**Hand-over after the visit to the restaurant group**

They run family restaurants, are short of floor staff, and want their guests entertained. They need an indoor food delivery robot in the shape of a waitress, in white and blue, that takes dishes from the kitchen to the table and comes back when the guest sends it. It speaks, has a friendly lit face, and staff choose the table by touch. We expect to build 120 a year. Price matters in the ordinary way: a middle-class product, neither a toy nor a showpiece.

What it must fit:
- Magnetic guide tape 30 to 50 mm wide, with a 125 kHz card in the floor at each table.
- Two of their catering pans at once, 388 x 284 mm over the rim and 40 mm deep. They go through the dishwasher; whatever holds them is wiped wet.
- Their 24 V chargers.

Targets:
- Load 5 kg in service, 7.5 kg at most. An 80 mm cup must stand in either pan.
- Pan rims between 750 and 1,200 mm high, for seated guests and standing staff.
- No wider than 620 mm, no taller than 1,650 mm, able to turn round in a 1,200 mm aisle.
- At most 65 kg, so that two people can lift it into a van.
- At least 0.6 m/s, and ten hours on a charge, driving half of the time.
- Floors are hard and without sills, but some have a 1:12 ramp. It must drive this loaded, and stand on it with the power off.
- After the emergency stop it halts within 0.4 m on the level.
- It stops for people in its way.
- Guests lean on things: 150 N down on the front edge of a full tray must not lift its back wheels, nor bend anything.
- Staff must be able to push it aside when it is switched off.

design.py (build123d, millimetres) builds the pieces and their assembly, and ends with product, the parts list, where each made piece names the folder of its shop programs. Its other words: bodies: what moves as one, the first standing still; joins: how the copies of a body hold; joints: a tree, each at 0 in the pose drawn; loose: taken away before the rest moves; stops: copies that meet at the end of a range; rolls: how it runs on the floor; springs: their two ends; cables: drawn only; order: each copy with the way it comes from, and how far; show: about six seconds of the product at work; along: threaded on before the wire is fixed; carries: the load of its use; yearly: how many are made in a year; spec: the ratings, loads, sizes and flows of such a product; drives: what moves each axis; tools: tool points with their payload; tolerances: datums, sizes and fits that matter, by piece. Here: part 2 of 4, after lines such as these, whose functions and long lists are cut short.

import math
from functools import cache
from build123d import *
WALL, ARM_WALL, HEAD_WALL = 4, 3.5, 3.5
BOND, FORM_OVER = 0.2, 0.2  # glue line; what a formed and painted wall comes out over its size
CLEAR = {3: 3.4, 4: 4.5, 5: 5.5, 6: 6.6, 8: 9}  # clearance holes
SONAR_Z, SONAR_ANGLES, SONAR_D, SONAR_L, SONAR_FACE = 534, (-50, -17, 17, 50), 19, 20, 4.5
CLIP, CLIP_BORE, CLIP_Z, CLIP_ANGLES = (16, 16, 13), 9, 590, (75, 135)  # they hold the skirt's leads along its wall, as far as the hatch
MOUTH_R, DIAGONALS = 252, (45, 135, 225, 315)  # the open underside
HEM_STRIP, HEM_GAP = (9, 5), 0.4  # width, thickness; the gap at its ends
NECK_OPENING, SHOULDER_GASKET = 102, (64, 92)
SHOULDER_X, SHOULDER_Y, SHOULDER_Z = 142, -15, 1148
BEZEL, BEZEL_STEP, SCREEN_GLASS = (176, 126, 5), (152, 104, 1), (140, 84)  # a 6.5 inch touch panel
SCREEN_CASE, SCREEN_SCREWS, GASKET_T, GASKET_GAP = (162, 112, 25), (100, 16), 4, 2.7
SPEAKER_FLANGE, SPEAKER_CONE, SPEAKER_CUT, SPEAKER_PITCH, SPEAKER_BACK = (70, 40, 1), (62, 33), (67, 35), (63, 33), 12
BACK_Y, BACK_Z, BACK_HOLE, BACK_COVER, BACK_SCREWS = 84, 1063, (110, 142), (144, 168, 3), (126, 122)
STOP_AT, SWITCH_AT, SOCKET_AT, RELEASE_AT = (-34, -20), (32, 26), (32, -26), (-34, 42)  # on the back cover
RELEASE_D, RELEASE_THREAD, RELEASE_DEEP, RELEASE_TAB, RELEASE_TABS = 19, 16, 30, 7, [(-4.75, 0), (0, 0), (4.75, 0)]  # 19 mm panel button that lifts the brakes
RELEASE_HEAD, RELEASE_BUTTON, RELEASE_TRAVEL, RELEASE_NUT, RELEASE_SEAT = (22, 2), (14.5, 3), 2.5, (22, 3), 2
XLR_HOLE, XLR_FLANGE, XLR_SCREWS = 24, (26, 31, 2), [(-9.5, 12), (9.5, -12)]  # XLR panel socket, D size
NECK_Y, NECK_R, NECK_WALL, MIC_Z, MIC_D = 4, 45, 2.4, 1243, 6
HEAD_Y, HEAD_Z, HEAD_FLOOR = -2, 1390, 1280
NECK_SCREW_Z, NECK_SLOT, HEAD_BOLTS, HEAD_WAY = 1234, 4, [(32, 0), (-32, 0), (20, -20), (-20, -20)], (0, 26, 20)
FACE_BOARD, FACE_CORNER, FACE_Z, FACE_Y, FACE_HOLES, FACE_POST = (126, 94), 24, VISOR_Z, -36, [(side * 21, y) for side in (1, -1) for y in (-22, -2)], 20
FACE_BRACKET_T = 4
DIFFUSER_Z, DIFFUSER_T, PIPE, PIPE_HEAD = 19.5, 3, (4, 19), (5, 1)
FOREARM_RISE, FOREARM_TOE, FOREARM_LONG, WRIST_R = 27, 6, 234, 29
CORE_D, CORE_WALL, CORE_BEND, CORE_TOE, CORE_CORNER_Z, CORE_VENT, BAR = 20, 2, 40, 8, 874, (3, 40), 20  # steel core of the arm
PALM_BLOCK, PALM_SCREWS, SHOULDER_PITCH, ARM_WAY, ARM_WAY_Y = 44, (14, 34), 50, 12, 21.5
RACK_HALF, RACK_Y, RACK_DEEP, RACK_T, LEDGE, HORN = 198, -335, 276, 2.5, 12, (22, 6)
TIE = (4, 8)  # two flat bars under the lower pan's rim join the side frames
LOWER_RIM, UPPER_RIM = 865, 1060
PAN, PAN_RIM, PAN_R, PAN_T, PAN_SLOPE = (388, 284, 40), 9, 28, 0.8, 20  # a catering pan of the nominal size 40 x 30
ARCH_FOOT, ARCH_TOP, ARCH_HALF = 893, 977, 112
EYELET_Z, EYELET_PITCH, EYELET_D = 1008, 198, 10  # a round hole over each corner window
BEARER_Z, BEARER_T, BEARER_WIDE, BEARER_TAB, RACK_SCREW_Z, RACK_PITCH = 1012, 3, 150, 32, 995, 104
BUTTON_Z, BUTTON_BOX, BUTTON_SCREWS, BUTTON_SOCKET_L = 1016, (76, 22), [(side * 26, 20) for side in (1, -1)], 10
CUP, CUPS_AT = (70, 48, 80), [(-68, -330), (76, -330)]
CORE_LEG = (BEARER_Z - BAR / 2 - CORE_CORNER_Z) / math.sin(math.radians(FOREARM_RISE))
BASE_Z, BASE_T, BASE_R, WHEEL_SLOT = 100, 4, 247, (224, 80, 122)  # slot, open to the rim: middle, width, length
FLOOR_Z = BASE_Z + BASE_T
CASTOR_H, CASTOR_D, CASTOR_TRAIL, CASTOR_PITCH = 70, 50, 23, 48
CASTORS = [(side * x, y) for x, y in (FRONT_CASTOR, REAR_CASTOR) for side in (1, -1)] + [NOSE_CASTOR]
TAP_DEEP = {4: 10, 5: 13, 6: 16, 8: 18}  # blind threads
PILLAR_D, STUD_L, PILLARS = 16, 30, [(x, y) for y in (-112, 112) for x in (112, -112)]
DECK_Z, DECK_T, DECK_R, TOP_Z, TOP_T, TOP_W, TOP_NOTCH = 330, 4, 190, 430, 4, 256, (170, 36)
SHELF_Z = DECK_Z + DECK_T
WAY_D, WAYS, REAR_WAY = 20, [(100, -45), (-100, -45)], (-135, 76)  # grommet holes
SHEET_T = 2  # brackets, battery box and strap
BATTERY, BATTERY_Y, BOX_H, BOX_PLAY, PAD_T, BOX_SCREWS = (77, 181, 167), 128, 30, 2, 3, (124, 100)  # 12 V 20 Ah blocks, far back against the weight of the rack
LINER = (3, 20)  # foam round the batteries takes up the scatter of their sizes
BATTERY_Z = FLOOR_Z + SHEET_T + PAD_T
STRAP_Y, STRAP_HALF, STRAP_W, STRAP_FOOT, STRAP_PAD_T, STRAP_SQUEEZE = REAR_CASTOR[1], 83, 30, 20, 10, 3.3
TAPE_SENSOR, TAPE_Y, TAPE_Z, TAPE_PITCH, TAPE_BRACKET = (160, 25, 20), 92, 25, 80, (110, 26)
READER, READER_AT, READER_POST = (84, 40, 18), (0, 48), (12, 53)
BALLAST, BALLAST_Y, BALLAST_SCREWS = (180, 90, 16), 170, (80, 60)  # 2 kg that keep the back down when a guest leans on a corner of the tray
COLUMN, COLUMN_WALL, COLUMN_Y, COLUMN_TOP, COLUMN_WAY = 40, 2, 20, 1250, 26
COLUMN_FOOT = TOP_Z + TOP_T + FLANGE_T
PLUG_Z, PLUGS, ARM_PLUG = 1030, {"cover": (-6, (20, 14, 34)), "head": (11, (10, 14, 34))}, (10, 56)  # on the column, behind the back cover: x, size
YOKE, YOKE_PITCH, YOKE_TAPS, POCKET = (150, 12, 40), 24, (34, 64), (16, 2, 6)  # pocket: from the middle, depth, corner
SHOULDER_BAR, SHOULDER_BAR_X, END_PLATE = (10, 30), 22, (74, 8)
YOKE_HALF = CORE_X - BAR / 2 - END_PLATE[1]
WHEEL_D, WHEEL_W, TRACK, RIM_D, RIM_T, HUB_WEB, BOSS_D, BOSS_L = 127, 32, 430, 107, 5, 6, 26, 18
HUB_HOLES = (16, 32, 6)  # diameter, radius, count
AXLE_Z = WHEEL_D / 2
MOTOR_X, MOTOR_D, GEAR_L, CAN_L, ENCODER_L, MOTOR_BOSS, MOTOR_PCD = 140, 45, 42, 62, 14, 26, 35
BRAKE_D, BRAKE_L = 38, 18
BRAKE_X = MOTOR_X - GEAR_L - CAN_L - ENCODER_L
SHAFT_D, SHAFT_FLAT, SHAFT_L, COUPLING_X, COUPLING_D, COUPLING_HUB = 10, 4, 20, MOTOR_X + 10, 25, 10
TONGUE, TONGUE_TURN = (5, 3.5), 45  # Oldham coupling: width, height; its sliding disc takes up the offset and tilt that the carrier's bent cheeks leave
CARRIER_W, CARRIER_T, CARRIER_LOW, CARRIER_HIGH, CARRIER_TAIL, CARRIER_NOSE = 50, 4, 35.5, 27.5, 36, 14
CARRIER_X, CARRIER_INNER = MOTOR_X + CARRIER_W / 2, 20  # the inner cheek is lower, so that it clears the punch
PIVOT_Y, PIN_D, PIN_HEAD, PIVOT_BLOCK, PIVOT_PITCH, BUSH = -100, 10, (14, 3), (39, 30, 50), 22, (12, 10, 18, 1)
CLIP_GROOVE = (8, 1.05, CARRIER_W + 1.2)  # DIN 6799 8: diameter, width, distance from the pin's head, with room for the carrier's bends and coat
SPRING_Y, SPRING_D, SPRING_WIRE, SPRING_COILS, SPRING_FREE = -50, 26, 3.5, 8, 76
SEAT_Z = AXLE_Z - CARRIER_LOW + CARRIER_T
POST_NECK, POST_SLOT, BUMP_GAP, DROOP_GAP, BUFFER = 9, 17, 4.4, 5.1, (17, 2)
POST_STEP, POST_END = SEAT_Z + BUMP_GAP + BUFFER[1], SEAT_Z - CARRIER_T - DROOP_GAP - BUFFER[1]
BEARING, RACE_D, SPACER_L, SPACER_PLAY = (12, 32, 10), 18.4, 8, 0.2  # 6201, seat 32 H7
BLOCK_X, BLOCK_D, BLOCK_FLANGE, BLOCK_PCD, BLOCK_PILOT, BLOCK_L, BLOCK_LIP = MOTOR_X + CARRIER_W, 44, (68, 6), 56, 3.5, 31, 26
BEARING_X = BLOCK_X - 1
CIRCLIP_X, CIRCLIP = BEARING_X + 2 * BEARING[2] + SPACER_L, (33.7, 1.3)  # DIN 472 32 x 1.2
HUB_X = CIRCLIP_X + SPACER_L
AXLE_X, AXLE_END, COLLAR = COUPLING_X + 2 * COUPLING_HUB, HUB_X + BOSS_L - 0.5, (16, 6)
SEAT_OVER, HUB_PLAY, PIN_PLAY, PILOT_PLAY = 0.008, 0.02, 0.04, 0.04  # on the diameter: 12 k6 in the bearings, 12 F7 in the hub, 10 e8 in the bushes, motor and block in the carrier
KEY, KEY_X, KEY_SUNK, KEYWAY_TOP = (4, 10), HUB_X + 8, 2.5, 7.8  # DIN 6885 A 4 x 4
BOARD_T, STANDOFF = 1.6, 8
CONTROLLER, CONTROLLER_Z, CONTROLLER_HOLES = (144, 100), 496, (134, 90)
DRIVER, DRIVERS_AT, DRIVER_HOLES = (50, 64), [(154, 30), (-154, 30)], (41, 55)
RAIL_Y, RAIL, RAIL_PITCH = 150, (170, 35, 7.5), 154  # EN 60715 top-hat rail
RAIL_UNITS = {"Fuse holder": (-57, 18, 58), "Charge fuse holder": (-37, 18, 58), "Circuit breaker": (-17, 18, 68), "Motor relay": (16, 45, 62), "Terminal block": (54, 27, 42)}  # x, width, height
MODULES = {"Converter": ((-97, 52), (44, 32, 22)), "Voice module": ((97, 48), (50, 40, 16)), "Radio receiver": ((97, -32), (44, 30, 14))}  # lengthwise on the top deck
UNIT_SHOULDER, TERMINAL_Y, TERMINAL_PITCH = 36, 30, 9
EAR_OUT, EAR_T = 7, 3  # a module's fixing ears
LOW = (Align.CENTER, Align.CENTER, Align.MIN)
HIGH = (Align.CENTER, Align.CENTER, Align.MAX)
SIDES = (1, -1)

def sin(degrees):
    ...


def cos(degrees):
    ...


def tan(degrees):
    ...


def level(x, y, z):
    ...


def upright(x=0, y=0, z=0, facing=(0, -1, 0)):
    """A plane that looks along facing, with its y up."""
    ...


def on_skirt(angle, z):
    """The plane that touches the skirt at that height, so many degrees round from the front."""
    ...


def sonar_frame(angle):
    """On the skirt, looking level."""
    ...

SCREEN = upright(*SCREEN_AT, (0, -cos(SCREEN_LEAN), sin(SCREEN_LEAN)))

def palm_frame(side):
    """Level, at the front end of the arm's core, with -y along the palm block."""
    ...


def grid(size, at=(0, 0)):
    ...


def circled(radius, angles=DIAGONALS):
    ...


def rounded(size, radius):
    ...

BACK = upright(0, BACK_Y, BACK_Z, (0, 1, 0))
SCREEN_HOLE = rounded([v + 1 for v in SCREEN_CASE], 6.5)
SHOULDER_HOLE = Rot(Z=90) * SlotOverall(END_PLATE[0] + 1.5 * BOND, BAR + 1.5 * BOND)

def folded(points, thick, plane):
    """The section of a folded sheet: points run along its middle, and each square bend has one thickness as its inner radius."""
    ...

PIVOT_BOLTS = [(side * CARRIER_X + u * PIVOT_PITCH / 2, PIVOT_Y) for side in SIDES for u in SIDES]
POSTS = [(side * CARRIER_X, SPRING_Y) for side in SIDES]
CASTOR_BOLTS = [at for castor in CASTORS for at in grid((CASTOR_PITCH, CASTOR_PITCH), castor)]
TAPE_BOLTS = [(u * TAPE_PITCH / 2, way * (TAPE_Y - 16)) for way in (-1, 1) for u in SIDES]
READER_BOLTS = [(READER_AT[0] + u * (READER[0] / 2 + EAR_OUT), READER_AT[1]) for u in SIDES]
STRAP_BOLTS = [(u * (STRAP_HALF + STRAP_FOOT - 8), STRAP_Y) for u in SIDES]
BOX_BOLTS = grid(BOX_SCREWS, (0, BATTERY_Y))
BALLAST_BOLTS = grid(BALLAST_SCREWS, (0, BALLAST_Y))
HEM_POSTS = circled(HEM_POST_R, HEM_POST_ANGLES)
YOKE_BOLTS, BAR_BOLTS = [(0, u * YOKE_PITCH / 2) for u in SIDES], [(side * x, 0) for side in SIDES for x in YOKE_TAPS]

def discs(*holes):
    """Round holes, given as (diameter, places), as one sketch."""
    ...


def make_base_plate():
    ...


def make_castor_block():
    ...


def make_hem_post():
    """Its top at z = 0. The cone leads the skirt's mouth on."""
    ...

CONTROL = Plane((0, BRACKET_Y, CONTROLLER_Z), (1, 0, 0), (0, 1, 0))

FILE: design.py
def make_shoulder_bar():
    """From its pocket outward, along x from the robot's middle. It is welded on its broad faces only, clear of the bolt heads."""
    with BuildPart() as bar:
        with BuildSketch(Plane.YZ.offset(SHOULDER_BAR_X)):
            Rectangle(*SHOULDER_BAR)
        extrude(amount=YOKE_HALF - SHOULDER_BAR_X)
        extrude(upright() * discs((CLEAR[8], BAR_BOLTS[:2])), amount=SHOULDER_BAR[0], both=True, mode=Mode.SUBTRACT)
    return bar.part


SHOULDER_BOLTS = [(0, u * SHOULDER_PITCH / 2) for u in SIDES]


def make_shoulder_plate():
    with BuildPart() as plate:
        with BuildSketch():
            SlotOverall(END_PLATE[0], BAR, rotation=90)
            add(discs((CLEAR[8], SHOULDER_BOLTS)), mode=Mode.SUBTRACT)
        extrude(amount=END_PLATE[1])
    return plate.part


def make_shoulder_gasket():
    """It closes the seam between torso and arm, whatever width the torso comes out at."""
    with BuildPart() as gasket:
        with BuildSketch():
            SlotOverall(*SHOULDER_GASKET[::-1], rotation=90)
            add(SHOULDER_HOLE, mode=Mode.SUBTRACT)
            add(discs((ARM_WAY, [(ARM_WAY_Y, 0)])), mode=Mode.SUBTRACT)
        extrude(amount=GASKET_T)
    return gasket.part


CORE_TURN = 90 + FOREARM_RISE
CORE_DROP = SHOULDER_Z - END_PLATE[0] / 2 - CORE_CORNER_Z


def make_arm_core():
    """From under the shoulder block, down to the elbow and forward."""
    with BuildPart() as core:
        with BuildLine(Plane.YZ) as path:
            FilletPolyline((0, 0), (0, -CORE_DROP), (-CORE_LEG * cos(FOREARM_RISE), CORE_LEG * sin(FOREARM_RISE) - CORE_DROP), radius=CORE_BEND)
        with BuildSketch():
            Circle(CORE_D / 2)
            Circle(CORE_D / 2 - CORE_WALL, mode=Mode.SUBTRACT)
        sweep(path=path.line)
        with Locations(upright(z=-CORE_VENT[1])):
            Cylinder(CORE_VENT[0] / 2, CORE_D, align=LOW, mode=Mode.SUBTRACT)  # lets the gas out in welding
    return core.part


def make_shoulder_block():
    with BuildPart() as block:
        Box(BAR, END_PLATE[0], BAR)
        extrude(discs((8, SHOULDER_BOLTS)), amount=BAR, both=True, mode=Mode.SUBTRACT)  # M8
    return block.part


def make_palm_block():
    slant = BAR / 2 * tan(FOREARM_RISE)
    with BuildPart() as block:
        with BuildSketch(Plane.YZ):
            Polygon((-PALM_BLOCK, -BAR / 2), (-slant, -BAR / 2), (slant, BAR / 2), (-PALM_BLOCK, BAR / 2), align=None)
        extrude(amount=BAR / 2, both=True)
        with Locations(*[(0, -y) for y in PALM_SCREWS]):
            Hole(3)  # M6
    return block.part


BOX_INSIDE = (2 * BATTERY[0] + 2 * BOX_PLAY, BATTERY[1] + 2 * BOX_PLAY)


def make_battery_box():
    x, y = [v / 2 + SHEET_T / 2 for v in BOX_INSIDE]
    floor = SHEET_T / 2
    with BuildPart() as box:
        extrude(folded([(-x, BOX_H), (-x, floor), (x, floor), (x, BOX_H)], SHEET_T, Plane.XZ), amount=y - 3 * SHEET_T, both=True)
        extrude(folded([(-y, BOX_H), (-y, floor), (y, floor), (y, BOX_H)], SHEET_T, Plane.YZ), amount=x - 3 * SHEET_T, both=True)
        with Locations((0, -BATTERY_Y)):  # its own screws, and room for the tips of those that come up through the base plate
            add(extrude(discs((CLEAR[4], BOX_BOLTS), (8, TAPE_BOLTS[2:] + READER_BOLTS + BALLAST_BOLTS)), amount=SHEET_T, mode=Mode.PRIVATE), mode=Mode.SUBTRACT)
    return box.part


def make_battery_pad():
    with BuildPart() as pad:
        with BuildSketch():
            RectangleRounded(2 * BATTERY[0] - 4, BATTERY[1] - 4, 5)
            add(discs((12, [(u, v - BATTERY_Y) for u, v in BOX_BOLTS])), mode=Mode.SUBTRACT)
        extrude(amount=PAD_T)
    return pad.part


STRAP_UNDER = BATTERY_Z + BATTERY[2] + STRAP_PAD_T - STRAP_SQUEEZE


def make_battery_strap():
    top, foot = STRAP_UNDER - FLOOR_Z + SHEET_T / 2, SHEET_T / 2
    half = [(STRAP_HALF, top), (STRAP_HALF, foot), (STRAP_HALF + STRAP_FOOT, foot)]
    with BuildPart() as strap:
        extrude(folded([(-x, z) for x, z in half[::-1]] + half, SHEET_T, Plane.XZ), amount=STRAP_W / 2, both=True)
        extrude(discs((CLEAR[4], [(x, 0) for x, y in STRAP_BOLTS])), amount=SHEET_T, mode=Mode.SUBTRACT)
    return strap.part


def make_strap_pad():
    with BuildPart() as pad:
        with BuildSketch():
            RectangleRounded(2 * BATTERY[0], STRAP_W, 3)
        extrude(amount=STRAP_PAD_T)
    return pad.part


def make_tape_sensor_bracket():
    """From the base plate's underside, with the sensor on its -y face."""
    wide, flange = TAPE_BRACKET
    sensor = TAPE_Z + TAPE_SENSOR[2] / 2 - BASE_Z
    with BuildPart() as bracket:
        extrude(folded([(flange, -SHEET_T / 2), (SHEET_T / 2, -SHEET_T / 2), (SHEET_T / 2, sensor - 11)], SHEET_T, Plane.YZ), amount=wide / 2, both=True)
        with Locations(*[(x, y + TAPE_Y, 0) for x, y in TAPE_BOLTS[:2]]):
            Hole(CLEAR[4] / 2)
        with BuildSketch(upright(z=sensor + 3)):
            with GridLocations(TAPE_PITCH, 0, 2, 1):
                SlotCenterToCenter(14, CLEAR[4], rotation=90)  # sets the sensor's height
        extrude(amount=-SHEET_T, mode=Mode.SUBTRACT)
    return bracket.part


def tube(outer, bore, long):
    with BuildPart() as body:
        Cylinder(outer / 2, long, align=LOW)
        Cylinder(bore / 2, long, align=LOW, mode=Mode.SUBTRACT)
    return body.part


def make_reader_post():
    return tube(READER_POST[0], CLEAR[4], READER_POST[1])


def make_ballast_plate():
    with BuildPart() as plate:
        with BuildSketch():
            Rectangle(*BALLAST[:2])
            add(discs((CLEAR[4], grid(BALLAST_SCREWS)), (8, [(x, y - BALLAST_Y) for x, y in BOX_BOLTS[::2]])), mode=Mode.SUBTRACT)  # its own screws, and room for the tips of the battery box's
        extrude(amount=BALLAST[2])
    return plate.part


def make_screen_clamp():
    """In the screen's plane: on the back of its case, and out against the torso's wall."""
    back, foot, web = GASKET_GAP - SCREEN_CASE[2] - SHEET_T / 2, -WALL - SHEET_T / 2, SCREEN_CASE[0] / 2 + 3
    with BuildPart() as clamp:
        extrude(folded([(SCREEN_SCREWS[0] / 2 - 8, back), (web, back), (web, foot), (web + 14, foot)], SHEET_T, Plane.XZ), amount=SCREEN_SCREWS[1] / 2 + 8, both=True)
        with Locations(*grid(SCREEN_SCREWS)[:2]):
            Hole(CLEAR[4] / 2, 40)
    return clamp.part


def make_screen_gasket():
    with BuildPart() as gasket:
        with BuildSketch():
            RectangleRounded(BEZEL[0] - 1, BEZEL[1] - 1, 5)
            add(SCREEN_HOLE, mode=Mode.SUBTRACT)
        extrude(amount=GASKET_T)
    return gasket.part


FACE_PLANE = upright(0, FACE_Y, FACE_Z)


def make_face_bracket():
    """From the head's floor."""
    floor, thick = HEAD_FLOOR + HEAD_WALL, FACE_BRACKET_T
    with BuildPart() as bracket:
        extrude(folded([(10, thick / 2), (FACE_Y + thick / 2, thick / 2), (FACE_Y + thick / 2, FACE_Z + 5 - floor)], thick, Plane.YZ), amount=38, both=True)
        extrude(discs((4, HEAD_BOLTS)), amount=thick, mode=Mode.SUBTRACT)  # M4
        extrude(upright(0, FACE_Y, FACE_Z - floor) * discs((3, FACE_HOLES), (24, [(0, -16)])), amount=-thick, mode=Mode.SUBTRACT)  # M3, and a way for the leads
    return bracket.part


# ---- Rack

def make_side_frame():
    """Its outer face at x = 0, its ledges toward -x, the lower pan's rim at z = 0."""
    high, half = UPPER_RIM - LOWER_RIM, RACK_DEEP / 2
    foot, top = ARCH_FOOT - LOWER_RIM, ARCH_TOP - LOWER_RIM
    with BuildPart() as frame:
        extrude(folded([(-HORN[0], -RACK_T / 2), (-RACK_T / 2, -RACK_T / 2), (-RACK_T / 2, high - RACK_T / 2), (-HORN[0], high - RACK_T / 2)], RACK_T, Plane.XZ), amount=half, both=True)
        with BuildSketch(Plane.XY.offset(-RACK_T)):  # horns at the ends of the ledges keep the pans from sliding
            with Locations((-LEDGE - 20, 0)):
                RectangleRounded(40, RACK_DEEP - 2 * HORN[1], 12)
        extrude(amount=high + RACK_T, mode=Mode.SUBTRACT)
        with BuildSketch(Plane.YZ) as windows:
            with BuildLine():
                ThreePointArc((-ARCH_HALF, foot), (0, top), (ARCH_HALF, foot))
                Line((ARCH_HALF, foot), (-ARCH_HALF, foot))
            make_face()
            for side in SIDES:
                Polygon(*[(side * y, z) for y, z in ((ARCH_HALF + 6, top), (ARCH_HALF - 42, top), (ARCH_HALF + 6, top - 44))][::side], align=None)
            fillet([v for v in windows.vertices()], 5)
            with Locations((0, RACK_SCREW_Z - LOWER_RIM)), GridLocations(RACK_PITCH, 0, 2, 1):
                Circle(CLEAR[5] / 2)
            with Locations((0, EYELET_Z - LOWER_RIM)), GridLocations(EYELET_PITCH, 0, 2, 1):
                Circle(EYELET_D / 2)
            with Locations((0, BUTTON_Z - LOWER_RIM)):
                with Locations(*BUTTON_SCREWS):
                    Circle(CLEAR[4] / 2)
            with Locations((0, RACK_SCREW_Z - LOWER_RIM)):
                Circle(ARM_WAY / 2)
        extrude(amount=-RACK_T, mode=Mode.SUBTRACT)
    return frame.part


TIE_HALF = RACK_HALF - 2 * RACK_T


def make_rack_tie():
    with BuildPart() as tie:
        Box(2 * TIE_HALF, *TIE)
    return tie.part


RACK_BOLTS = [(u * RACK_PITCH / 2, 0) for u in SIDES]
PALM_BOLTS = [(palm_frame(side) * Pos(0, -y, 0)).position for side in SIDES for y in PALM_SCREWS]


def make_rack_bearer():
    """Lies on the palm blocks, with a tab down to each side frame."""
    x = RACK_HALF - RACK_T - BEARER_T / 2
    with BuildPart() as bearer:
        extrude(folded([(-x, BEARER_T - BEARER_TAB), (-x, BEARER_T / 2), (x, BEARER_T / 2), (x, BEARER_T - BEARER_TAB)], BEARER_T, Plane.XZ), amount=BEARER_WIDE / 2, both=True)
        with BuildSketch():
            RectangleRounded(160, BEARER_WIDE - 50, 20)
            add(discs((CLEAR[6], [(at.X, at.Y - RACK_Y) for at in PALM_BOLTS])))
        extrude(amount=BEARER_T, mode=Mode.SUBTRACT)
        extrude(upright(z=RACK_SCREW_Z - BEARER_Z, facing=(1, 0, 0)) * discs((CLEAR[5], RACK_BOLTS), (ARM_WAY, [(0, 0)])), amount=RACK_HALF, both=True, mode=Mode.SUBTRACT)
    return bearer.part


# ---- Wheel drive

MOTOR_BOLTS, BLOCK_BOLTS = circled(MOTOR_PCD / 2), circled(BLOCK_PCD / 2)


@cache
def make_left_carrier():
    """Its origin is on the axle, at the motor's face. The seats of motor and bearing block are bored in line after bending."""
    half = CARRIER_T / 2
    with BuildPart() as carrier:
        extrude(folded([(half, CARRIER_INNER), (half, half - CARRIER_LOW), (CARRIER_W - half, half - CARRIER_LOW), (CARRIER_W - half, CARRIER_HIGH)], CARRIER_T, Plane.XZ), amount=-PIVOT_Y + CARRIER_NOSE, both=True)
        with BuildSketch(Plane.YZ) as side:
            nose = PIVOT_Y - CARRIER_NOSE
            Polygon((nose, -CARRIER_LOW), (CARRIER_TAIL, -CARRIER_LOW), (CARRIER_TAIL, CARRIER_HIGH), (nose, CARRIER_HIGH), align=None)
            fillet(side.vertices().group_by(Axis.Y)[-1], CARRIER_HIGH - CARRIER_INNER)
            with Locations((PIVOT_Y, 0)):
                Circle(PIN_D / 2, mode=Mode.SUBTRACT)
        extrude(amount=CARRIER_W, mode=Mode.INTERSECT)
        extrude(Plane.YZ * discs((MOTOR_BOSS + PILOT_PLAY, [(0, 0)]), (CLEAR[5], MOTOR_BOLTS)), amount=CARRIER_T, mode=Mode.SUBTRACT)
        extrude(Plane.YZ.offset(CARRIER_W) * discs((BLOCK_D + PILOT_PLAY, [(0, 0)]), (4, BLOCK_BOLTS)), amount=-CARRIER_T, mode=Mode.SUBTRACT)  # M4
        with BuildSketch(level(CARRIER_W / 2, SPRING_Y, -CARRIER_LOW)):
            SlotOverall(POST_SLOT, POST_NECK + 1.5, rotation=90)
        extrude(amount=CARRIER_T, mode=Mode.SUBTRACT)
    return carrier.part


def make_right_carrier():
    with BuildPart() as carrier:
        add(mirror(make_left_carrier(), Plane.YZ, mode=Mode.PRIVATE))
    return carrier.part


def make_pivot_block():
    """Its top at z = 0, its bore along x."""
    with BuildPart() as block:
        Box(*PIVOT_BLOCK, align=HIGH)
        with Locations(upright(z=AXLE_Z - BASE_Z, facing=(1, 0, 0))):
            Hole(BUSH[0] / 2)
        chamfer(block.edges().filter_by(GeomType.CIRCLE), 0.4)
        with GridLocations(PIVOT_PITCH, 0, 2, 1):
            Hole(3, TAP_DEEP[6])  # M6
    return block.part


def turned(profile):
    """A solid of revolution about z, from the (radius, z) corners of its half section."""
    with BuildPart(mode=Mode.PRIVATE) as body:
        with BuildSketch(Plane.XZ):
            Polygon(*profile, align=None)
        revolve(axis=Axis.Z)
    return body.part


PIN_L = CLIP_GROOVE[2] + 4


def make_pivot_pin():
    """The head's underside at z = 0, the shank along +z."""
    r = (PIN_D - PIN_PLAY) / 2
    with BuildPart() as pin:
        add(turned([(0, -PIN_HEAD[1]), (PIN_HEAD[0] / 2, -PIN_HEAD[1]), (PIN_HEAD[0] / 2, 0), (r, 0), (r, PIN_L - 0.8), (r - 0.8, PIN_L), (0, PIN_L)]))
        with Locations((0, 0, CLIP_GROOVE[2])):
            add(tube(PIN_D + 1, *CLIP_GROOVE[:2]), mode=Mode.SUBTRACT)
    return pin.part


def make_spring_post():
    """Its top at z = 0. Its step and its end washer stop the carrier."""
    step, end = POST_STEP - BASE_Z, POST_END - BASE_Z
    with BuildPart() as body:
        add(turned([(0, 0), (PILLAR_D / 2, 0), (PILLAR_D / 2, step), (POST_NECK / 2, step), (POST_NECK / 2, end + 0.5), (POST_NECK / 2 - 0.5, end), (0, end)]))
        Hole(4, TAP_DEEP[8])  # M8
        with Locations((0, 0, end)):
            Cylinder(2.5, TAP_DEEP[5], align=LOW, mode=Mode.SUBTRACT)  # M5
    return body.part


def make_spring():
    """The room that the coils take, as fitted."""
    return tube(SPRING_D, SPRING_D - 2 * SPRING_WIRE, BASE_Z - SEAT_Z)


def make_buffer():
    return tube(BUFFER[0], POST_NECK, BUFFER[1])


def make_bearing_block():
    """The flange's seat at z = 0, the barrel outward."""
    r, bore, groove = BLOCK_D / 2, BEARING[1] / 2, CIRCLIP_X - BLOCK_X
    flange, thick = BLOCK_FLANGE[0] / 2, BLOCK_FLANGE[1]
    with BuildPart() as block:
        add(turned([(BLOCK_LIP / 2, -BLOCK_PILOT), (r - 0.5, -BLOCK_PILOT), (r, 0.5 - BLOCK_PILOT), (r, 0), (flange, 0), (flange, thick), (r, thick), (r, BLOCK_L),
                    (bore + 0.5, BLOCK_L), (bore, BLOCK_L - 0.5), (bore, BEARING_X - BLOCK_X), (BLOCK_LIP / 2, BEARING_X - BLOCK_X)]))
        with Locations((0, 0, groove)):
            Cylinder(CIRCLIP[0] / 2, CIRCLIP[1], align=LOW, mode=Mode.SUBTRACT)
        with Locations(*BLOCK_BOLTS):
            Hole(CLEAR[4] / 2)
    return block.part


def make_outer_spacer():
    return tube(BEARING[1] - SPACER_PLAY, BLOCK_LIP, SPACER_L)


def make_inner_spacer():
    return tube(COLLAR[0], BEARING[0] + SPACER_PLAY / 2, SPACER_L)


def make_axle():
    """From the coupling's end outward; flat and keyway face +y."""
    seat, end, r = BEARING_X - AXLE_X, AXLE_END - AXLE_X, (BEARING[0] + SEAT_OVER) / 2
    collar, stub = seat - COLLAR[1], (SHAFT_D - HUB_PLAY) / 2
    with BuildPart() as axle:
        add(turned([(0, 0), (stub - 0.5, 0), (stub, 0.5), (stub, collar), (COLLAR[0] / 2, collar), (COLLAR[0] / 2, seat), (r, seat), (r, end - 0.5), (r - 0.5, end), (0, end)]))
        with Locations((0, SHAFT_FLAT, 0)):
            Box(SHAFT_D, 2, COUPLING_HUB - 1, align=(Align.CENTER, Align.MIN, Align.MIN), mode=Mode.SUBTRACT)
        with BuildSketch(upright(0, BEARING[0] / 2 - KEY_SUNK, KEY_X - AXLE_X, (0, 1, 0))):
            SlotOverall(KEY[1], KEY[0], rotation=90)
        extrude(amount=KEY[0], mode=Mode.SUBTRACT)
        with Locations((0, 0, end)):
            Hole(2.5, TAP_DEEP[5])  # M5
    return axle.part


RIM_IN = TRACK / 2 - WHEEL_W / 2 - HUB_X


def make_wheel_hub():
    """Dished over the bearing block; the web's inner face at z = 0."""
    rim, bore = RIM_D / 2, (BEARING[0] + HUB_PLAY) / 2
    with BuildPart() as hub:
        add(turned([(bore + 0.5, 0), (rim - RIM_T, 0), (rim - RIM_T, RIM_IN), (rim, RIM_IN), (rim, HUB_WEB), (BOSS_D / 2, HUB_WEB), (BOSS_D / 2, BOSS_L), (bore, BOSS_L), (bore, 0.5)]))
        with BuildSketch():
            Rectangle(KEYWAY_TOP, KEY[0] + HUB_PLAY, align=(Align.MIN, Align.CENTER))
            with PolarLocations(HUB_HOLES[1], HUB_HOLES[2]):
                Circle(HUB_HOLES[0] / 2)
        extrude(amount=BOSS_L, mode=Mode.SUBTRACT)
    return hub.part


def make_tyre():
    with BuildPart() as tyre:
        Cylinder(WHEEL_D / 2, WHEEL_W)
        fillet(tyre.edges().filter_by(GeomType.CIRCLE), 5)
        Hole(RIM_D / 2 + 0.05)
    return tyre.part


# ---- Boards

def board(size, holes, corner):
    with BuildPart() as laminate:
        with BuildSketch():
            RectangleRounded(*size[:2], corner)
            add(discs((3.2, holes)), mode=Mode.SUBTRACT)
        extrude(amount=BOARD_T)
    return laminate.part


def make_controller_board():
    return board(CONTROLLER, grid(CONTROLLER_HOLES), 3)


def make_driver_board():
    return board(DRIVER, grid(DRIVER_HOLES), 3)


def make_face_board():
    return board(FACE_BOARD, FACE_HOLES, FACE_CORNER)


# ---- Bought parts

CAP_HEADS = {3: (5.5, 3, 2.5), 4: (7, 4, 3), 5: (8.5, 5, 4), 6: (10, 6, 5), 8: (13, 8, 6)}  # ISO 4762: diameter, height, key
BUTTON_HEADS = {4: (7.6, 2.2, 2.5), 5: (9.5, 2.75, 3), 6: (10.5, 3.3, 4)}  # ISO 7380
LOCK_NUTS = {3: (5.5, 2.4, 4), 5: (8, 4.7, 6.2), 6: (10, 5.2, 7), 8: (13, 6.8, 9.2)}  # across flats, hexagon, height
LARGE_WASHERS = {5: (15, 5.3, 1), 6: (18, 6.4, 1.6)}  # ISO 7093


def hexagon(flats):
    with BuildSketch(mode=Mode.PRIVATE) as shape:
        RegularPolygon(flats / 2, 6, major_radius=False)
    return shape.sketch


@cache
def screw(d, long, button=False):
    head, high, key = (BUTTON_HEADS if button else CAP_HEADS)[d]
    crown = [(head / 2, 0.15 * high), (0.45 * head, 0.4 * high), (0.2 * head, high)] if button else [(head / 2, 0.9 * high), (0.45 * head, high)]
    with BuildPart() as body:
        add(turned([(0, -long), (0.4 * d, -long), (d / 2, 0.1 * d - long), (d / 2, 0), (head / 2, 0), *crown, (0, high)]))
        extrude(Pos(Z=high) * hexagon(key), amount=-0.55 * high, mode=Mode.SUBTRACT)
    return body.part


def make_set_screw():
    with BuildPart() as body:
        Cylinder(2, 8, align=HIGH)
        extrude(hexagon(2), amount=-2.3, mode=Mode.SUBTRACT)
    return body.part


def make_tapping_screw():
    with BuildPart() as body:
        add(turned([(0, -6.5), (0.3, -6.5), (1.45, -4.2), (1.45, 0), (2.75, 0), (2.75, 1.4), (1.8, 2.4), (0, 2.4)]))
    return body.part


def make_stud():
    with BuildPart() as body:
        Cylinder(4, STUD_L, align=HIGH)
    return body.part


@cache
def lock_nut(d):
    flats, body, high = LOCK_NUTS[d]
    with BuildPart() as nut:
        extrude(hexagon(flats), amount=body)
        with Locations((0, 0, body)):
            Cone(0.47 * flats, 0.4 * flats, high - body, align=LOW)
        Hole(d / 2)
    return nut.part


def washer(d):
    return tube(*LARGE_WASHERS[d])


@cache
def insert(d):
    with BuildPart() as body:
        Cylinder(d / 2 + 0.5, WALL, align=HIGH)
        Hole(d / 2)
    return body.part


@cache
def standoff(high):
    with BuildPart() as body:
        extrude(hexagon(5.5), amount=high)
        Cylinder(1.5, 6, align=HIGH)
        with Locations((0, 0, high)):
            Hole(1.5, 6)
    return body.part


@cache
def grommet(hole, plate):
    """Its groove from z = 0 to the plate's thickness."""
    r = hole / 2
    with BuildPart() as body:
        add(turned([(r - 2.5, -2), (r, -2), (r + 1, -0.5), (r + 1, 0), (r, 0), (r, plate), (r + 2.5, plate), (r + 2.5, plate + 2), (r - 2.5, plate + 2)]))
    return body.part


def make_hem_strip():
    wide, thick = HEM_STRIP
    with BuildPart() as strip:
        with BuildSketch():
            Circle(MOUTH_R + wide)
            Circle(MOUTH_R, mode=Mode.SUBTRACT)
            Rectangle(HEM_GAP, 2 * MOUTH_R, align=(Align.CENTER, Align.MIN), mode=Mode.SUBTRACT)
        extrude(amount=thick)
    return strip.part


def make_cable_clip():
    """Its foot at z = 0, its channel along x."""
    with BuildPart() as clip:
        Box(*CLIP[:2], 1.5, align=LOW)
        with BuildSketch(Plane.YZ), Locations((0, CLIP[2] / 2)):
            Circle(CLIP_BORE / 2 + 1.2)
            Circle(CLIP_BORE / 2, mode=Mode.SUBTRACT)
            Rectangle(2, CLIP_BORE, align=(Align.CENTER, Align.MIN), mode=Mode.SUBTRACT)
        extrude(amount=CLIP[0] / 4, both=True)
    return clip.part


def plug_pair(size):
    """Plug and receptacle, mated, in their holder: its foot at y = 0, the leads along z."""
    wide, deep, long = size
    with BuildPart() as pair:
        Box(wide, deep, long / 2, align=(Align.CENTER, Align.MIN, Align.MIN))
        with Locations((0, 1, 0)):
            Box(wide - 1, deep - 2, long, align=(Align.CENTER, Align.MIN, Align.MIN))
        with Locations((0, deep, long / 2)):
            Box(4, 4, 14)  # latch
    return pair.part


def make_arm_plug():
    """Plug and socket, mated, in their clip: its foot at y = 0, the leads along z."""
    d, long = ARM_PLUG
    with BuildPart() as pair:
        with Locations((0, d / 2 + 1, long / 2)):
            Cylinder(d / 2, long)
            Box(d + 2, d + 2, long / 4)
    return pair.part


def make_bush():
    od, long, flange, thick = BUSH
    with BuildPart() as body:
        add(turned([(PIN_D / 2, thick - long), (od / 2 - 0.3, thick - long), (od / 2, thick - long + 0.8), (od / 2, 0), (flange / 2, 0), (flange / 2, thick), (PIN_D / 2, thick)]))
    return body.part


def make_pin_clip():
    with BuildPart() as clip:
        with BuildSketch():
            Circle(8)
            Circle(CLIP_GROOVE[0] / 2, mode=Mode.SUBTRACT)
            Rectangle(9, 6.5, align=(Align.MIN, Align.CENTER), mode=Mode.SUBTRACT)
        extrude(amount=1)
    return clip.part


def make_circlip():
    with BuildPart() as clip:
        with BuildSketch():
            Circle(CIRCLIP[0] / 2)
            with Locations((0, -0.7)):
                Circle(13.5, mode=Mode.SUBTRACT)
            with Locations((5.8, -12.7), (-5.8, -12.7)):
                Circle(2.7)
                Circle(1.25, mode=Mode.SUBTRACT)
            Rectangle(6.6, 20, align=(Align.CENTER, Align.MAX), mode=Mode.SUBTRACT)
        extrude(amount=1.2)
    return clip.part


def make_key():
    with BuildPart() as key:
        with BuildSketch():
            SlotOverall(KEY[1], KEY[0])
        extrude(amount=KEY[0])
    return key.part


def make_gear_motor():
    """Its face at z = 0, gearhead, motor and encoder behind it."""
    tail = GEAR_L + CAN_L
    with BuildPart() as motor:
        Cylinder(MOTOR_D / 2, GEAR_L, align=HIGH)
        chamfer(motor.edges().filter_by(GeomType.CIRCLE), 0.6)
        Cylinder(MOTOR_D / 2 - 0.7, tail, align=HIGH)
        Cylinder(MOTOR_D / 2 - 3, tail + ENCODER_L, align=HIGH)
        Cylinder(MOTOR_BOSS / 2, 2.5, align=LOW)
        with Locations((0, MOTOR_D / 2 - 3, -tail - ENCODER_L / 2)):
            Box(16, 8, 8)  # plug for motor and encoder
        with Locations(*MOTOR_BOLTS):
            Hole(2.5, 8)
        Cylinder(SHAFT_D / 2 + 0.1, 16, mode=Mode.SUBTRACT)
    return motor.part


def make_motor_brake():
    """Its seat on the motor's tail at z = 0: cover plate, disc and armature, then the coil's pot."""
    r = BRAKE_D / 2
    with BuildPart() as brake:
        add(turned([(0, 0), (r, 0), (r, -2), (r - 2, -2), (r - 2, -4), (r, -4), (r, 1 - BRAKE_L), (r - 1, -BRAKE_L), (0, -BRAKE_L)]))
    return brake.part


def make_motor_shaft():
    with BuildPart() as shaft:
        add(turned([(0, -8), (SHAFT_D / 2, -8), (SHAFT_D / 2, SHAFT_L - 0.5), (SHAFT_D / 2 - 0.5, SHAFT_L), (0, SHAFT_L)]))
        with Locations((0, SHAFT_FLAT, SHAFT_L)):
            Box(SHAFT_D, 2, 14, align=(Align.CENTER, Align.MIN, Align.MAX), mode=Mode.SUBTRACT)
    return shaft.part

def tongue(turn):
    """A strip across the coupling's ring."""
    with BuildSketch(mode=Mode.PRIVATE) as shape:
        Circle(COUPLING_D / 2)
        Rectangle(2 * COUPLING_D, TONGUE[0], rotation=turn, mode=Mode.INTERSECT)
        Circle(SHAFT_D / 2, mode=Mode.SUBTRACT)
    return shape.sketch


def make_coupling_hub():
    with BuildPart() as hub:
        add(tube(COUPLING_D, SHAFT_D, COUPLING_HUB))
        extrude(Pos(Z=COUPLING_HUB) * tongue(TONGUE_TURN), amount=TONGUE[1])
        with Locations(upright(z=COUPLING_HUB / 2, facing=(0, 1, 0))):
            Cylinder(2, COUPLING_D, align=LOW, mode=Mode.SUBTRACT)
    return hub.part


def make_coupling_spider():
    """The sliding disc: a slot in each face, square to each other."""
    with BuildPart() as spider:
        add(tube(COUPLING_D, SHAFT_D, COUPLING_HUB))
        extrude(tongue(TONGUE_TURN), amount=TONGUE[1], mode=Mode.SUBTRACT)
        extrude(Pos(Z=COUPLING_HUB) * tongue(-TONGUE_TURN), amount=-TONGUE[1], mode=Mode.SUBTRACT)
    return spider.part


def make_castor_plate():
    with BuildPart() as plate:
        with BuildSketch():
            RectangleRounded(60, 60, 5)
            with GridLocations(CASTOR_PITCH, CASTOR_PITCH, 2, 2):
                Circle(3.1, mode=Mode.SUBTRACT)
        extrude(amount=-2)
        add(turned([(0, -2), (14.4, -2), (18.4, -5.6), (4, -5.6), (4, -12.2), (5.8, -12.2), (3.6, -14), (0, -14)]))  # upper race and king pin
    return plate.part


CASTOR_AXLE = (-CASTOR_TRAIL, 0, CASTOR_D / 2 - CASTOR_H)


def make_castor_fork():
    with BuildPart() as fork:
        with BuildSketch(Plane.YZ):
            with Locations((0, -10 - CASTOR_H)):
                RectangleRounded(29, 2 * CASTOR_H, 5)
                RectangleRounded(25, 2 * CASTOR_H - 4, 3, mode=Mode.SUBTRACT)
        extrude(amount=CASTOR_H, both=True)
        with BuildSketch(Plane.XZ) as cheek:
            Polygon((20, -10), (-20, -10), (-CASTOR_TRAIL - 12, CASTOR_AXLE[2] - 8), (-CASTOR_TRAIL + 4, CASTOR_AXLE[2] - 8), (20, -18), align=None)
            fillet(cheek.vertices().group_by(Axis.Y)[0], 7)
        extrude(amount=CASTOR_D, both=True, mode=Mode.INTERSECT)
        with Locations((0, 0, -10)):
            Cone(20, 18.4, 4, align=LOW)  # lower race
            Cylinder(4.1, 24, mode=Mode.SUBTRACT)
        with Locations(upright(*CASTOR_AXLE)):
            Cylinder(3, 38)
        for side in SIDES:
            extrude(upright(-CASTOR_TRAIL, side * 14.5, CASTOR_AXLE[2], (0, side, 0)) * hexagon(9.6), amount=3.9)
    return fork.part


def make_castor_wheel():
    with BuildPart() as wheel:
        with Locations(upright(*CASTOR_AXLE)):
            Cylinder(CASTOR_D / 2, 20)
            fillet(wheel.edges().filter_by(GeomType.CIRCLE), 3.2)
            with Locations((0, 0, 10), (0, 0, -10)):
                Cylinder(16.5, 12, mode=Mode.SUBTRACT)
            Cylinder(7.4, 24.6)
            Hole(3.1)
    return wheel.part


TERMINALS = [(u * 26, BATTERY[1] / 2 - 12) for u in SIDES]


def make_battery():
    with BuildPart() as battery:
        extrude(rounded(BATTERY, 4), amount=BATTERY[2])
        with Locations((0, 0, BATTERY[2] - 16)):
            add(extrude(rounded([v + 2 for v in BATTERY], 5) - rounded([v - 1 for v in BATTERY], 4), amount=1, mode=Mode.PRIVATE), mode=Mode.SUBTRACT)  # the lid's seam
        with Locations(*[(*at, BATTERY[2]) for at in TERMINALS]):
            Box(26, 26, 12, align=HIGH, mode=Mode.SUBTRACT)
            Box(12, 2, 12, align=HIGH)  # M5 lugs
    return battery.part


def make_battery_liner():
    with BuildPart() as liner:
        with BuildSketch():
            Rectangle(*BOX_INSIDE)
            Rectangle(*[v - 2 * LINER[0] for v in BOX_INSIDE], mode=Mode.SUBTRACT)
        extrude(amount=LINER[1])
    return liner.part


def make_tape_sensor():
    """Its back at y = 0."""
    with BuildPart() as sensor:
        Box(*TAPE_SENSOR, align=(Align.CENTER, Align.MAX, Align.CENTER))
        fillet(sensor.edges().filter_by(Axis.X), 2)
        with Locations(upright(facing=(0, 1, 0))), GridLocations(TAPE_PITCH, 0, 2, 1):
            Hole(2, 8)
        with Locations((TAPE_SENSOR[0] / 2 - 12, -TAPE_SENSOR[1] / 2, TAPE_SENSOR[2] / 2)):
            Cylinder(4, 6, align=LOW)  # cable gland
    return sensor.part


@cache
def cased(size):
    """A potted or boxed module with a fixing ear at each end."""
    with BuildPart() as module:
        extrude(rounded(size, 3), amount=size[2])
        chamfer(module.edges().group_by(Axis.Z)[-1], 1)
        with BuildSketch():
            SlotCenterToCenter(size[0] + 2 * EAR_OUT, 12)
            with GridLocations(size[0] + 2 * EAR_OUT, 0, 2, 1):
                Circle(CLEAR[4] / 2, mode=Mode.SUBTRACT)
        extrude(amount=EAR_T)
    return module.part


def make_rail():
    long, wide, high = RAIL
    with BuildPart() as rail:
        with BuildSketch(Plane.YZ):
            half = [(13.5, 0), (13.5, high - 1), (wide / 2, high - 1), (wide / 2, high), (12.5, high), (12.5, 1)]
            Polygon(*half, *[(-y, z) for y, z in half[::-1]], align=None)
        extrude(amount=long / 2, both=True)
        with GridLocations(RAIL_PITCH, 0, 2, 1):
            Hole(CLEAR[4] / 2)
    return rail.part


def rail_unit(wide, high):
    """A device that clips on the rail, with screw terminals on each shoulder; the rail's top at z = 0."""
    with BuildPart() as unit:
        with BuildSketch(Plane.YZ):
            half = [(RAIL[1] / 2, 0), (RAIL[1] / 2, -1), (RAIL[1] / 2 - 0.5, -1), (RAIL[1] / 2 - 0.5, -1.5), (RAIL[1] / 2 + 1, -4), (38, -4), (38, UNIT_SHOULDER), (22, UNIT_SHOULDER), (22, high), (6, high), (4, high + 5)]
            Polygon(*half, *[(-y, z) for y, z in half[::-1]], align=None)
        extrude(amount=wide / 2, both=True)
        with Locations((0, 0, UNIT_SHOULDER)), GridLocations(TERMINAL_PITCH, 2 * TERMINAL_Y, wide // TERMINAL_PITCH, 2):
            Hole(3, 5)
    return unit.part


def make_sonar():
    """Its axis is level: a wedge collar seats on the sloping wall at z = 0, and a barb on each side catches behind it."""
    r, barb, seat = SONAR_D / 2, -WALL - 1.2, Plane(sonar_frame(0).location.inverse() * on_skirt(0, SONAR_Z).location)
    with BuildPart() as sonar:
        add(turned([(0, -SONAR_L), (r + 2, -SONAR_L), (r + 2, SONAR_FACE - 1), (r + 1, SONAR_FACE), (7.5, SONAR_FACE), (7.5, SONAR_FACE - 0.8), (0, SONAR_FACE - 0.8)]))
        split(bisect_by=seat, keep=Keep.TOP)
        add(turned([(0, -SONAR_L), (r - 2, -SONAR_L), (r, 2 - SONAR_L), (r, SONAR_FACE - 1), (0, SONAR_FACE - 1)]))
        with BuildSketch(Plane.XZ):
            Polygon((-r + 0.5, barb - 4), (r - 0.5, barb - 4), (r + 0.4, barb), (-r - 0.4, barb), align=None)
        extrude(amount=1.5, both=True)
    return sonar.part


def make_speaker():
    """Its flange's front at z = 0."""
    flange = SPEAKER_FLANGE[2]
    rim, coil, magnet = SlotOverall(*SPEAKER_CONE), SlotOverall(15, 14), SlotOverall(34, 30)
    with BuildPart() as speaker:
        extrude(rounded(SPEAKER_FLANGE, 3.5) - discs((3.4, grid(SPEAKER_PITCH))), amount=-flange)
        loft([Pos(Z=-flange) * rim, Pos(Z=-10) * magnet])  # basket
        with Locations((0, 0, -10)):
            Cylinder(14.5, 12, align=HIGH)  # magnet
        loft([rim, Pos(Z=-6) * coil], mode=Mode.SUBTRACT)  # cone
    return speaker.part


def make_screen_case():
    """The bezel's back at z = 0."""
    with BuildPart() as case:
        extrude(rounded(BEZEL, 5), amount=BEZEL[2])
        chamfer(case.edges().group_by(Axis.Z)[-1], 1.5)
        extrude(rounded(SCREEN_CASE, 6), amount=-SCREEN_CASE[2])
        with Locations((0, 0, BEZEL[2])):
            Box(*BEZEL_STEP, align=HIGH, mode=Mode.SUBTRACT)
            Box(*SCREEN_GLASS, 3, align=HIGH, mode=Mode.SUBTRACT)
            with Locations((BEZEL_STEP[0] / 2 + 5, 20)), GridLocations(0, 11, 1, 3):
                Hole(1.2, 1)  # pilot lamps
        with Locations(*[(*at, -SCREEN_CASE[2]) for at in grid(SCREEN_SCREWS)]):
            Cylinder(2, 8, align=LOW, mode=Mode.SUBTRACT)
    return case.part


def make_screen_glass():
    with BuildPart() as glass:
        Box(*SCREEN_GLASS, 1.5, align=LOW)
    return glass.part


def make_button_box():
    """Its back at z = 0."""
    side, deep = BUTTON_BOX
    with BuildPart() as box:
        extrude(rounded((side, side), 3), amount=deep)
        with Locations(*BUTTON_SCREWS):
            Cylinder(2, 8, align=LOW, mode=Mode.SUBTRACT)
        with Locations((0, RACK_SCREW_Z - BUTTON_Z)):
            Cylinder(ARM_PLUG[0] / 2, BUTTON_SOCKET_L, align=HIGH)  # M8 socket
    return box.part


def make_button_glass():
    with BuildPart() as glass:
        extrude(rounded([BUTTON_BOX[0] - 2] * 2, 3), amount=3)
        chamfer(glass.edges().group_by(Axis.Z)[-1], 1)
    return glass.part


def make_stop_body():
    """Its collar seats at z = 0."""
    with BuildPart() as body:
        add(turned([(0, -13), (11, -13), (11, 0), (14.7, 0), (14.7, 11), (0, 11)]))
    return body.part


def make_stop_head():
    with BuildPart() as head:
        with Locations((0, 0, 39)):
            Cylinder(20, 19, align=HIGH)
        fillet(head.edges().group_by(Axis.Z)[-1], 9)
        with Locations((0, 0, 11)):
            Cylinder(9, 10, align=LOW)
    return head.part


def make_stop_contacts():
    with BuildPart() as contacts:
        with Locations((0, 0, -13)):
            Box(28, 38, 6, align=HIGH)
            Box(10, 38, 34, align=HIGH)
    return contacts.part


def panel_nut(flats, bore, high):
    with BuildPart() as nut:
        extrude(hexagon(flats), amount=high)
        Hole(bore / 2)
    return nut.part


def make_power_switch():
    with BuildPart() as switch:
        add(turned([(0, -17), (10, -17), (10, -BACK_COVER[2] - 3), (10.5, -BACK_COVER[2] - 0.1), (10, -BACK_COVER[2] - 0.1), (10, 0), (11.5, 0), (11.5, 2), (0, 2)]))
        with Locations(Location((0, 0, 2), (12, 0, 0))):
            Cylinder(8, 5)  # rocker
        with Locations((0, 4, -17), (0, -4, -17)):
            Box(4.8, 0.8, 8, align=HIGH)
    return switch.part


def make_release_body():
    """Its head seats at z = 0."""
    head, high = RELEASE_HEAD
    with BuildPart() as body:
        Cylinder(head / 2, high, align=LOW)
        chamfer(body.edges().sort_by(Axis.Z)[-1], 0.8)
        Cylinder(RELEASE_D / 2, RELEASE_THREAD, align=HIGH)
        Cylinder(RELEASE_D / 2 - 1, RELEASE_DEEP, align=HIGH)  # switch block
        with Locations((0, 0, -RELEASE_DEEP)), Locations(*RELEASE_TABS):
            Box(0.5, 2.8, RELEASE_TAB, align=HIGH)
            with Locations(Location((0, 0, 2 - RELEASE_TAB), (0, 90, 0))):
                Cylinder(0.6, 1, mode=Mode.SUBTRACT)
        with Locations((0, 0, high - 2.6 - RELEASE_TRAVEL)):
            Cylinder(RELEASE_BUTTON[0] / 2 + 0.1, 9, align=LOW, mode=Mode.SUBTRACT)
    return body.part


def make_release_button():
    d, proud = RELEASE_BUTTON
    with BuildPart() as button:
        with Locations((0, 0, RELEASE_HEAD[1] - 2.5)):
            Cylinder(d / 2, 2.5 + proud, align=LOW)
        fillet(button.edges().sort_by(Axis.Z)[-1], 0.25)
    return button.part


def make_release_nut():
    with BuildPart() as nut:
        with BuildSketch(Plane.XY.offset(-RELEASE_SEAT)):
            RegularPolygon(RELEASE_NUT[0] / 2, 6, major_radius=False)
            Circle(RELEASE_D / 2 + 0.04, mode=Mode.SUBTRACT)
        extrude(amount=-RELEASE_NUT[1])
    return nut.part


XLR_PINS = [(-4, 0), (4, 0), (0, -3.5)]  # plus, minus, inhibit


def make_charge_socket():
    """Its flange seats at z = 0. Its contacts are sleeves, sunk in the insulator."""
    with BuildPart() as socket:
        with BuildSketch():
            RectangleRounded(*XLR_FLANGE[:2], 3.5)
            add(discs((3.2, XLR_SCREWS)), mode=Mode.SUBTRACT)
        extrude(amount=XLR_FLANGE[2])
        Cylinder(XLR_HOLE / 2 - 0.2, 19.5, align=HIGH)
        with Locations((0, 0, -19.5)), Locations(*XLR_PINS):
            Cylinder(1.5, 7.5, align=HIGH)  # solder cups
        with BuildSketch(Plane.XY.offset(XLR_FLANGE[2])):
            Circle(9.7)
            Circle(7.8, mode=Mode.SUBTRACT)
            add(discs((2.5, XLR_PINS)))
        extrude(amount=-14, mode=Mode.SUBTRACT)
    return socket.part


def puck(d, long):
    """A round capsule, its face at z = 0."""
    with BuildPart() as body:
        Cylinder(d / 2, long, align=HIGH)
    return body.part


def make_light_pipe():
    """Its head seats at z = 0."""
    (d, long), (head, high) = PIPE, PIPE_HEAD
    with BuildPart() as pipe:
        add(turned([(0, -long), (d / 2 - 0.3, -long), (d / 2, 0.5 - long), (d / 2, 0), (head / 2, 0), (head / 2, high / 2), (d / 2, high), (0, high)]))
    return pipe.part


def make_pan():
    """Its rim's underside at z = 0."""
    inner = [v - 2 * PAN_RIM for v in PAN[:2]]
    deep, r = PAN[2] - PAN_T, PAN_R - PAN_RIM
    with BuildPart() as pan:
        extrude(rounded(inner, r), amount=-deep, taper=PAN_SLOPE)
        fillet(pan.edges().group_by(Axis.Z)[0], 4)
        extrude(rounded(PAN, PAN_R), amount=2 * PAN_T)  # hemmed rim
        with BuildPart(mode=Mode.SUBTRACT) as hollow:
            extrude(Pos(Z=2 * PAN_T) * rounded([v - PAN_T / 2 for v in inner], r - PAN_T / 4), amount=-deep - PAN_T, taper=PAN_SLOPE)
            fillet(hollow.edges().group_by(Axis.Z)[0], 4 - PAN_T)
    return pan.part


def make_cup():
    top, foot, high = CUP[0] / 2, CUP[1] / 2, CUP[2]
    with BuildPart() as cup:
        add(turned([(0, 4), (foot - 0.5, 4), (foot - 0.6, 0), (foot, 0), (top - 2, high - 3), (top, high - 3), (top, high), (top - 2.4, high), (foot, 4.6), (0, 4.6)]))
    return cup.part


# ---- Places

def up(z, places):
    """Heads upward on the face at z."""
    return [Pos(x, y, z) for x, y in places]


def down(z, places):
    """Heads downward under the face at z."""
    return [Pos(x, y, z) * Rot(X=180) for x, y in places]


def on(plane, places=((0, 0),), z=0, turned_over=False):
    return [plane.location * Pos(x, y, z) * Rot(X=180 * turned_over) for x, y in places]


def axle(side, x):
    """On the wheels' axis, looking outward."""
    return upright(side * x, 0, AXLE_Z, (side, 0, 0))


def pivot(side, x, way):
    return upright(side * x, PIVOT_Y, AXLE_Z, (side * way, 0, 0))


def both(x, places=((0, 0),)):
    return [at for side in SIDES for at in on(axle(side, x), places)]


def rack_side(side, z, x=RACK_HALF):
    return upright(side * x, RACK_Y, z, (side, 0, 0))


CASTOR_PLACES = [Pos(x, y, CASTOR_H) * Rot(Z=-90) for x, y in CASTORS]
TAPE_PLACES = [Rot(Z=turn) * Pos(0, -TAPE_Y, 0) for turn in (0, 180)]
TAPE_MIDDLE, READER_Z = TAPE_Z + TAPE_SENSOR[2] / 2, BASE_Z - READER_POST[1]
BATTERY_PLACES = [Pos(side * BATTERY[0] / 2, BATTERY_Y, BATTERY_Z) for side in SIDES]
BOARD_Z, RAIL_TOP, TOP_FACE = SHELF_Z + STANDOFF, SHELF_Z + RAIL[2], TOP_Z + TOP_T
SET_SCREW_X = (COUPLING_X + COUPLING_HUB / 2, COUPLING_X + 2.5 * COUPLING_HUB)
SCREEN_SEAT, COVER_FACE, BOARD_PLANE = SCREEN.offset(GASKET_GAP), BACK.offset(BACK_COVER[2]), FACE_PLANE.offset(FACE_POST)
STOP, SWITCH, SOCKET, RELEASE = on(COVER_FACE, [STOP_AT, SWITCH_AT, SOCKET_AT, RELEASE_AT])
CONTROL_BOARD, BRACKET_TOP = CONTROL.offset(STANDOFF), COLUMN_FOOT + SHEET_T
RAIL_PLACES = {name: Pos(x, RAIL_Y, RAIL_TOP) for name, (x, wide, high) in RAIL_UNITS.items()}
MODULE_PLACES = {name: Pos(*at, TOP_FACE) * Rot(Z=90) for name, (at, size) in MODULES.items()}
CLIP_PLACES = [on_skirt(side * angle, CLIP_Z).offset(-WALL - BOND).location * Rot(X=180) for side in SIDES for angle in CLIP_ANGLES]
PLUG_PLACES = {name: Pos(x, COLUMN_Y + COLUMN / 2, PLUG_Z) for name, (x, size) in PLUGS.items()}
ARM_PLUG_PLACE = Pos(COLUMN / 2, COLUMN_Y, PLUG_Z) * Rot(Z=-90)
YOKE_FACE = upright(0, COLUMN_Y - COLUMN / 2 - YOKE[1], SHOULDER_Z)
MIC, MIC_L, EAR_LAMP_L = upright(0, NECK_Y - NECK_R + 0.5, MIC_Z), 5, 10
PAN_FLOOR = UPPER_RIM + 2 * PAN_T - PAN[2]

if __name__ == "__main__":
    m4, m4_short, pipe = screw(4, 8, True), screw(4, 6, True), make_light_pipe()
    assembly = Compound(children=[
        Pos(0, 0, BASE_Z) * make_base_plate(),  # Base plate-1
        *[at * make_castor_block() for at in up(CASTOR_H, CASTORS)],  # Castor block
        *[at * make_castor_plate() for at in CASTOR_PLACES],  # Castor plate
        *[at * make_castor_fork() for at in CASTOR_PLACES],  # Castor fork
        *[at * make_castor_wheel() for at in CASTOR_PLACES],  # Castor wheel
        *[at * screw(6, 45) for at in down(CASTOR_H - 2, CASTOR_BOLTS)],  # Castor bolt
        *[at * lock_nut(6) for at in up(FLOOR_Z, CASTOR_BOLTS)],  # Castor nut
        *[Pos(side * CARRIER_X, PIVOT_Y, BASE_Z) * make_pivot_block() for side in SIDES],  # Pivot block
        *[at * screw(6, 16, True) for at in up(FLOOR_Z, PIVOT_BOLTS)],  # Pivot block screw, thread lock
        *[pivot(side, CARRIER_X + way * PIVOT_BLOCK[0] / 2, way).location * make_bush() for side in SIDES for way in SIDES],  # Pivot bush
        *[pivot(side, BLOCK_X, -1).location * make_pivot_pin() for side in SIDES],  # Pivot pin
        *[pivot(side, BLOCK_X - CLIP_GROOVE[2], -1).location * Rot(Z=90) * make_pin_clip() for side in SIDES],  # Pin clip
        *[at * make_spring_post() for at in up(BASE_Z, POSTS)],  # Spring post
        *[at * screw(8, 16) for at in up(FLOOR_Z, POSTS)],  # Spring post screw, thread lock
        *[at * make_spring() for at in up(SEAT_Z, POSTS)],  # Spring
        *[at * make_buffer() for at in up(POST_STEP - BUFFER[1], POSTS) + up(POST_END, POSTS)],  # Buffer
        *[at * washer(5) for at in down(POST_END, POSTS)],  # Stop washer
        *[at * screw(5, 10, True) for at in down(POST_END - LARGE_WASHERS[5][2], POSTS)],  # Stop screw, thread lock
        Pos(MOTOR_X, 0, AXLE_Z) * make_left_carrier(),  # Left carrier-1
        Pos(-MOTOR_X, 0, AXLE_Z) * make_right_carrier(),  # Right carrier-1
        *[at * make_gear_motor() for at in both(MOTOR_X)],  # Gear motor
        *[at * make_motor_brake() for at in both(BRAKE_X)],  # Motor brake
        *[at * make_motor_shaft() for at in both(MOTOR_X)],  # Motor shaft
        *[at * screw(5, 10) for at in both(MOTOR_X + CARRIER_T, MOTOR_BOLTS)],  # Motor screw, thread lock
        *[at * make_coupling_hub() for at in both(COUPLING_X) + [at * Rot(Y=180) for at in both(AXLE_X + COUPLING_HUB)]],  # Coupling hub
        *[at * make_coupling_spider() for at in both(COUPLING_X + COUPLING_HUB)],  # Coupling spider
        *[Pos(side * x, 0, AXLE_Z + SHAFT_FLAT + 8) * make_set_screw() for x in SET_SCREW_X for side in SIDES],  # Set screw, thread lock
        *[at * make_bearing_block() for at in both(BLOCK_X)],  # Bearing block
        *[at * screw(4, 10) for at in both(BLOCK_X + BLOCK_FLANGE[1], BLOCK_BOLTS)],  # Bearing block screw, thread lock
        *[at * tube(BEARING[1], RACE_D + 0.6, BEARING[2]) for at in both(BEARING_X) + both(CIRCLIP_X - BEARING[2])],  # Bearing outer ring
        *[at * tube(RACE_D, BEARING[0], BEARING[2]) for at in both(BEARING_X) + both(CIRCLIP_X - BEARING[2])],  # Bearing inner ring
        *[at * make_outer_spacer() for at in both(BEARING_X + BEARING[2])],  # Outer spacer
        *[at * make_inner_spacer() for at in both(BEARING_X + BEARING[2]) + both(CIRCLIP_X)],  # Inner spacer
        *[at * make_circlip() for at in both(CIRCLIP_X)],  # Circlip
        *[at * make_axle() for at in both(AXLE_X)],  # Axle
        *[Pos(side * KEY_X, 0, AXLE_Z + BEARING[0] / 2 - KEY_SUNK) * make_key() for side in SIDES],  # Key
        *[at * Rot(Z=90) * make_wheel_hub() for at in both(HUB_X)],  # Wheel hub
        *[at * make_tyre() for at in both(TRACK / 2)],  # Tyre
        *[at * washer(5) for at in both(HUB_X + BOSS_L)],  # Hub washer
        *[at * screw(5, 10, True) for at in both(HUB_X + BOSS_L + LARGE_WASHERS[5][2])],  # Hub screw, thread lock
        *[at * Pos(Z=BASE_Z) * make_tape_sensor_bracket() for at in TAPE_PLACES],  # Tape sensor bracket
        *[at * Pos(Z=TAPE_MIDDLE) * make_tape_sensor() for at in TAPE_PLACES],  # Tape sensor
        *[at * Pos(u * TAPE_PITCH / 2, SHEET_T, TAPE_MIDDLE) * Rot(X=-90) * m4 for at in TAPE_PLACES for u in SIDES],  # Tape sensor screw
        *[at * m4_short for at in down(BASE_Z - SHEET_T, TAPE_BOLTS)],  # Bracket screw
        *[at * make_reader_post() for at in up(READER_Z, READER_BOLTS)],  # Reader post
        down(READER_Z, [READER_AT])[0] * cased(READER),  # Card reader-1
        *[at * screw(4, 60) for at in down(READER_Z - EAR_T, READER_BOLTS)],  # Reader screw
        Pos(0, BALLAST_Y, BASE_Z - BALLAST[2]) * make_ballast_plate(),  # Ballast plate-1
        *[at * screw(4, 20) for at in down(BASE_Z - BALLAST[2], BALLAST_BOLTS)],  # Ballast screw, thread lock
        *[at * make_hem_post() for at in up(BASE_Z, HEM_POSTS)],  # Hem post
        *[at * screw(8, 16) for at in up(FLOOR_Z, HEM_POSTS)],  # Hem post screw, thread lock
        *[at * grommet(WAY_D, BASE_T) for at in up(BASE_Z, WAYS + [REAR_WAY]) + up(DECK_Z, WAYS)],  # Plate grommet
        Pos(0, BATTERY_Y, FLOOR_Z) * make_battery_box(),  # Battery box-1
        Pos(0, BATTERY_Y, FLOOR_Z + SHEET_T) * make_battery_pad(),  # Battery pad-1
        Pos(0, BATTERY_Y, FLOOR_Z + BOX_H - LINER[1]) * make_battery_liner(),  # Battery liner-1
        *[at * make_battery() for at in BATTERY_PLACES],  # Battery
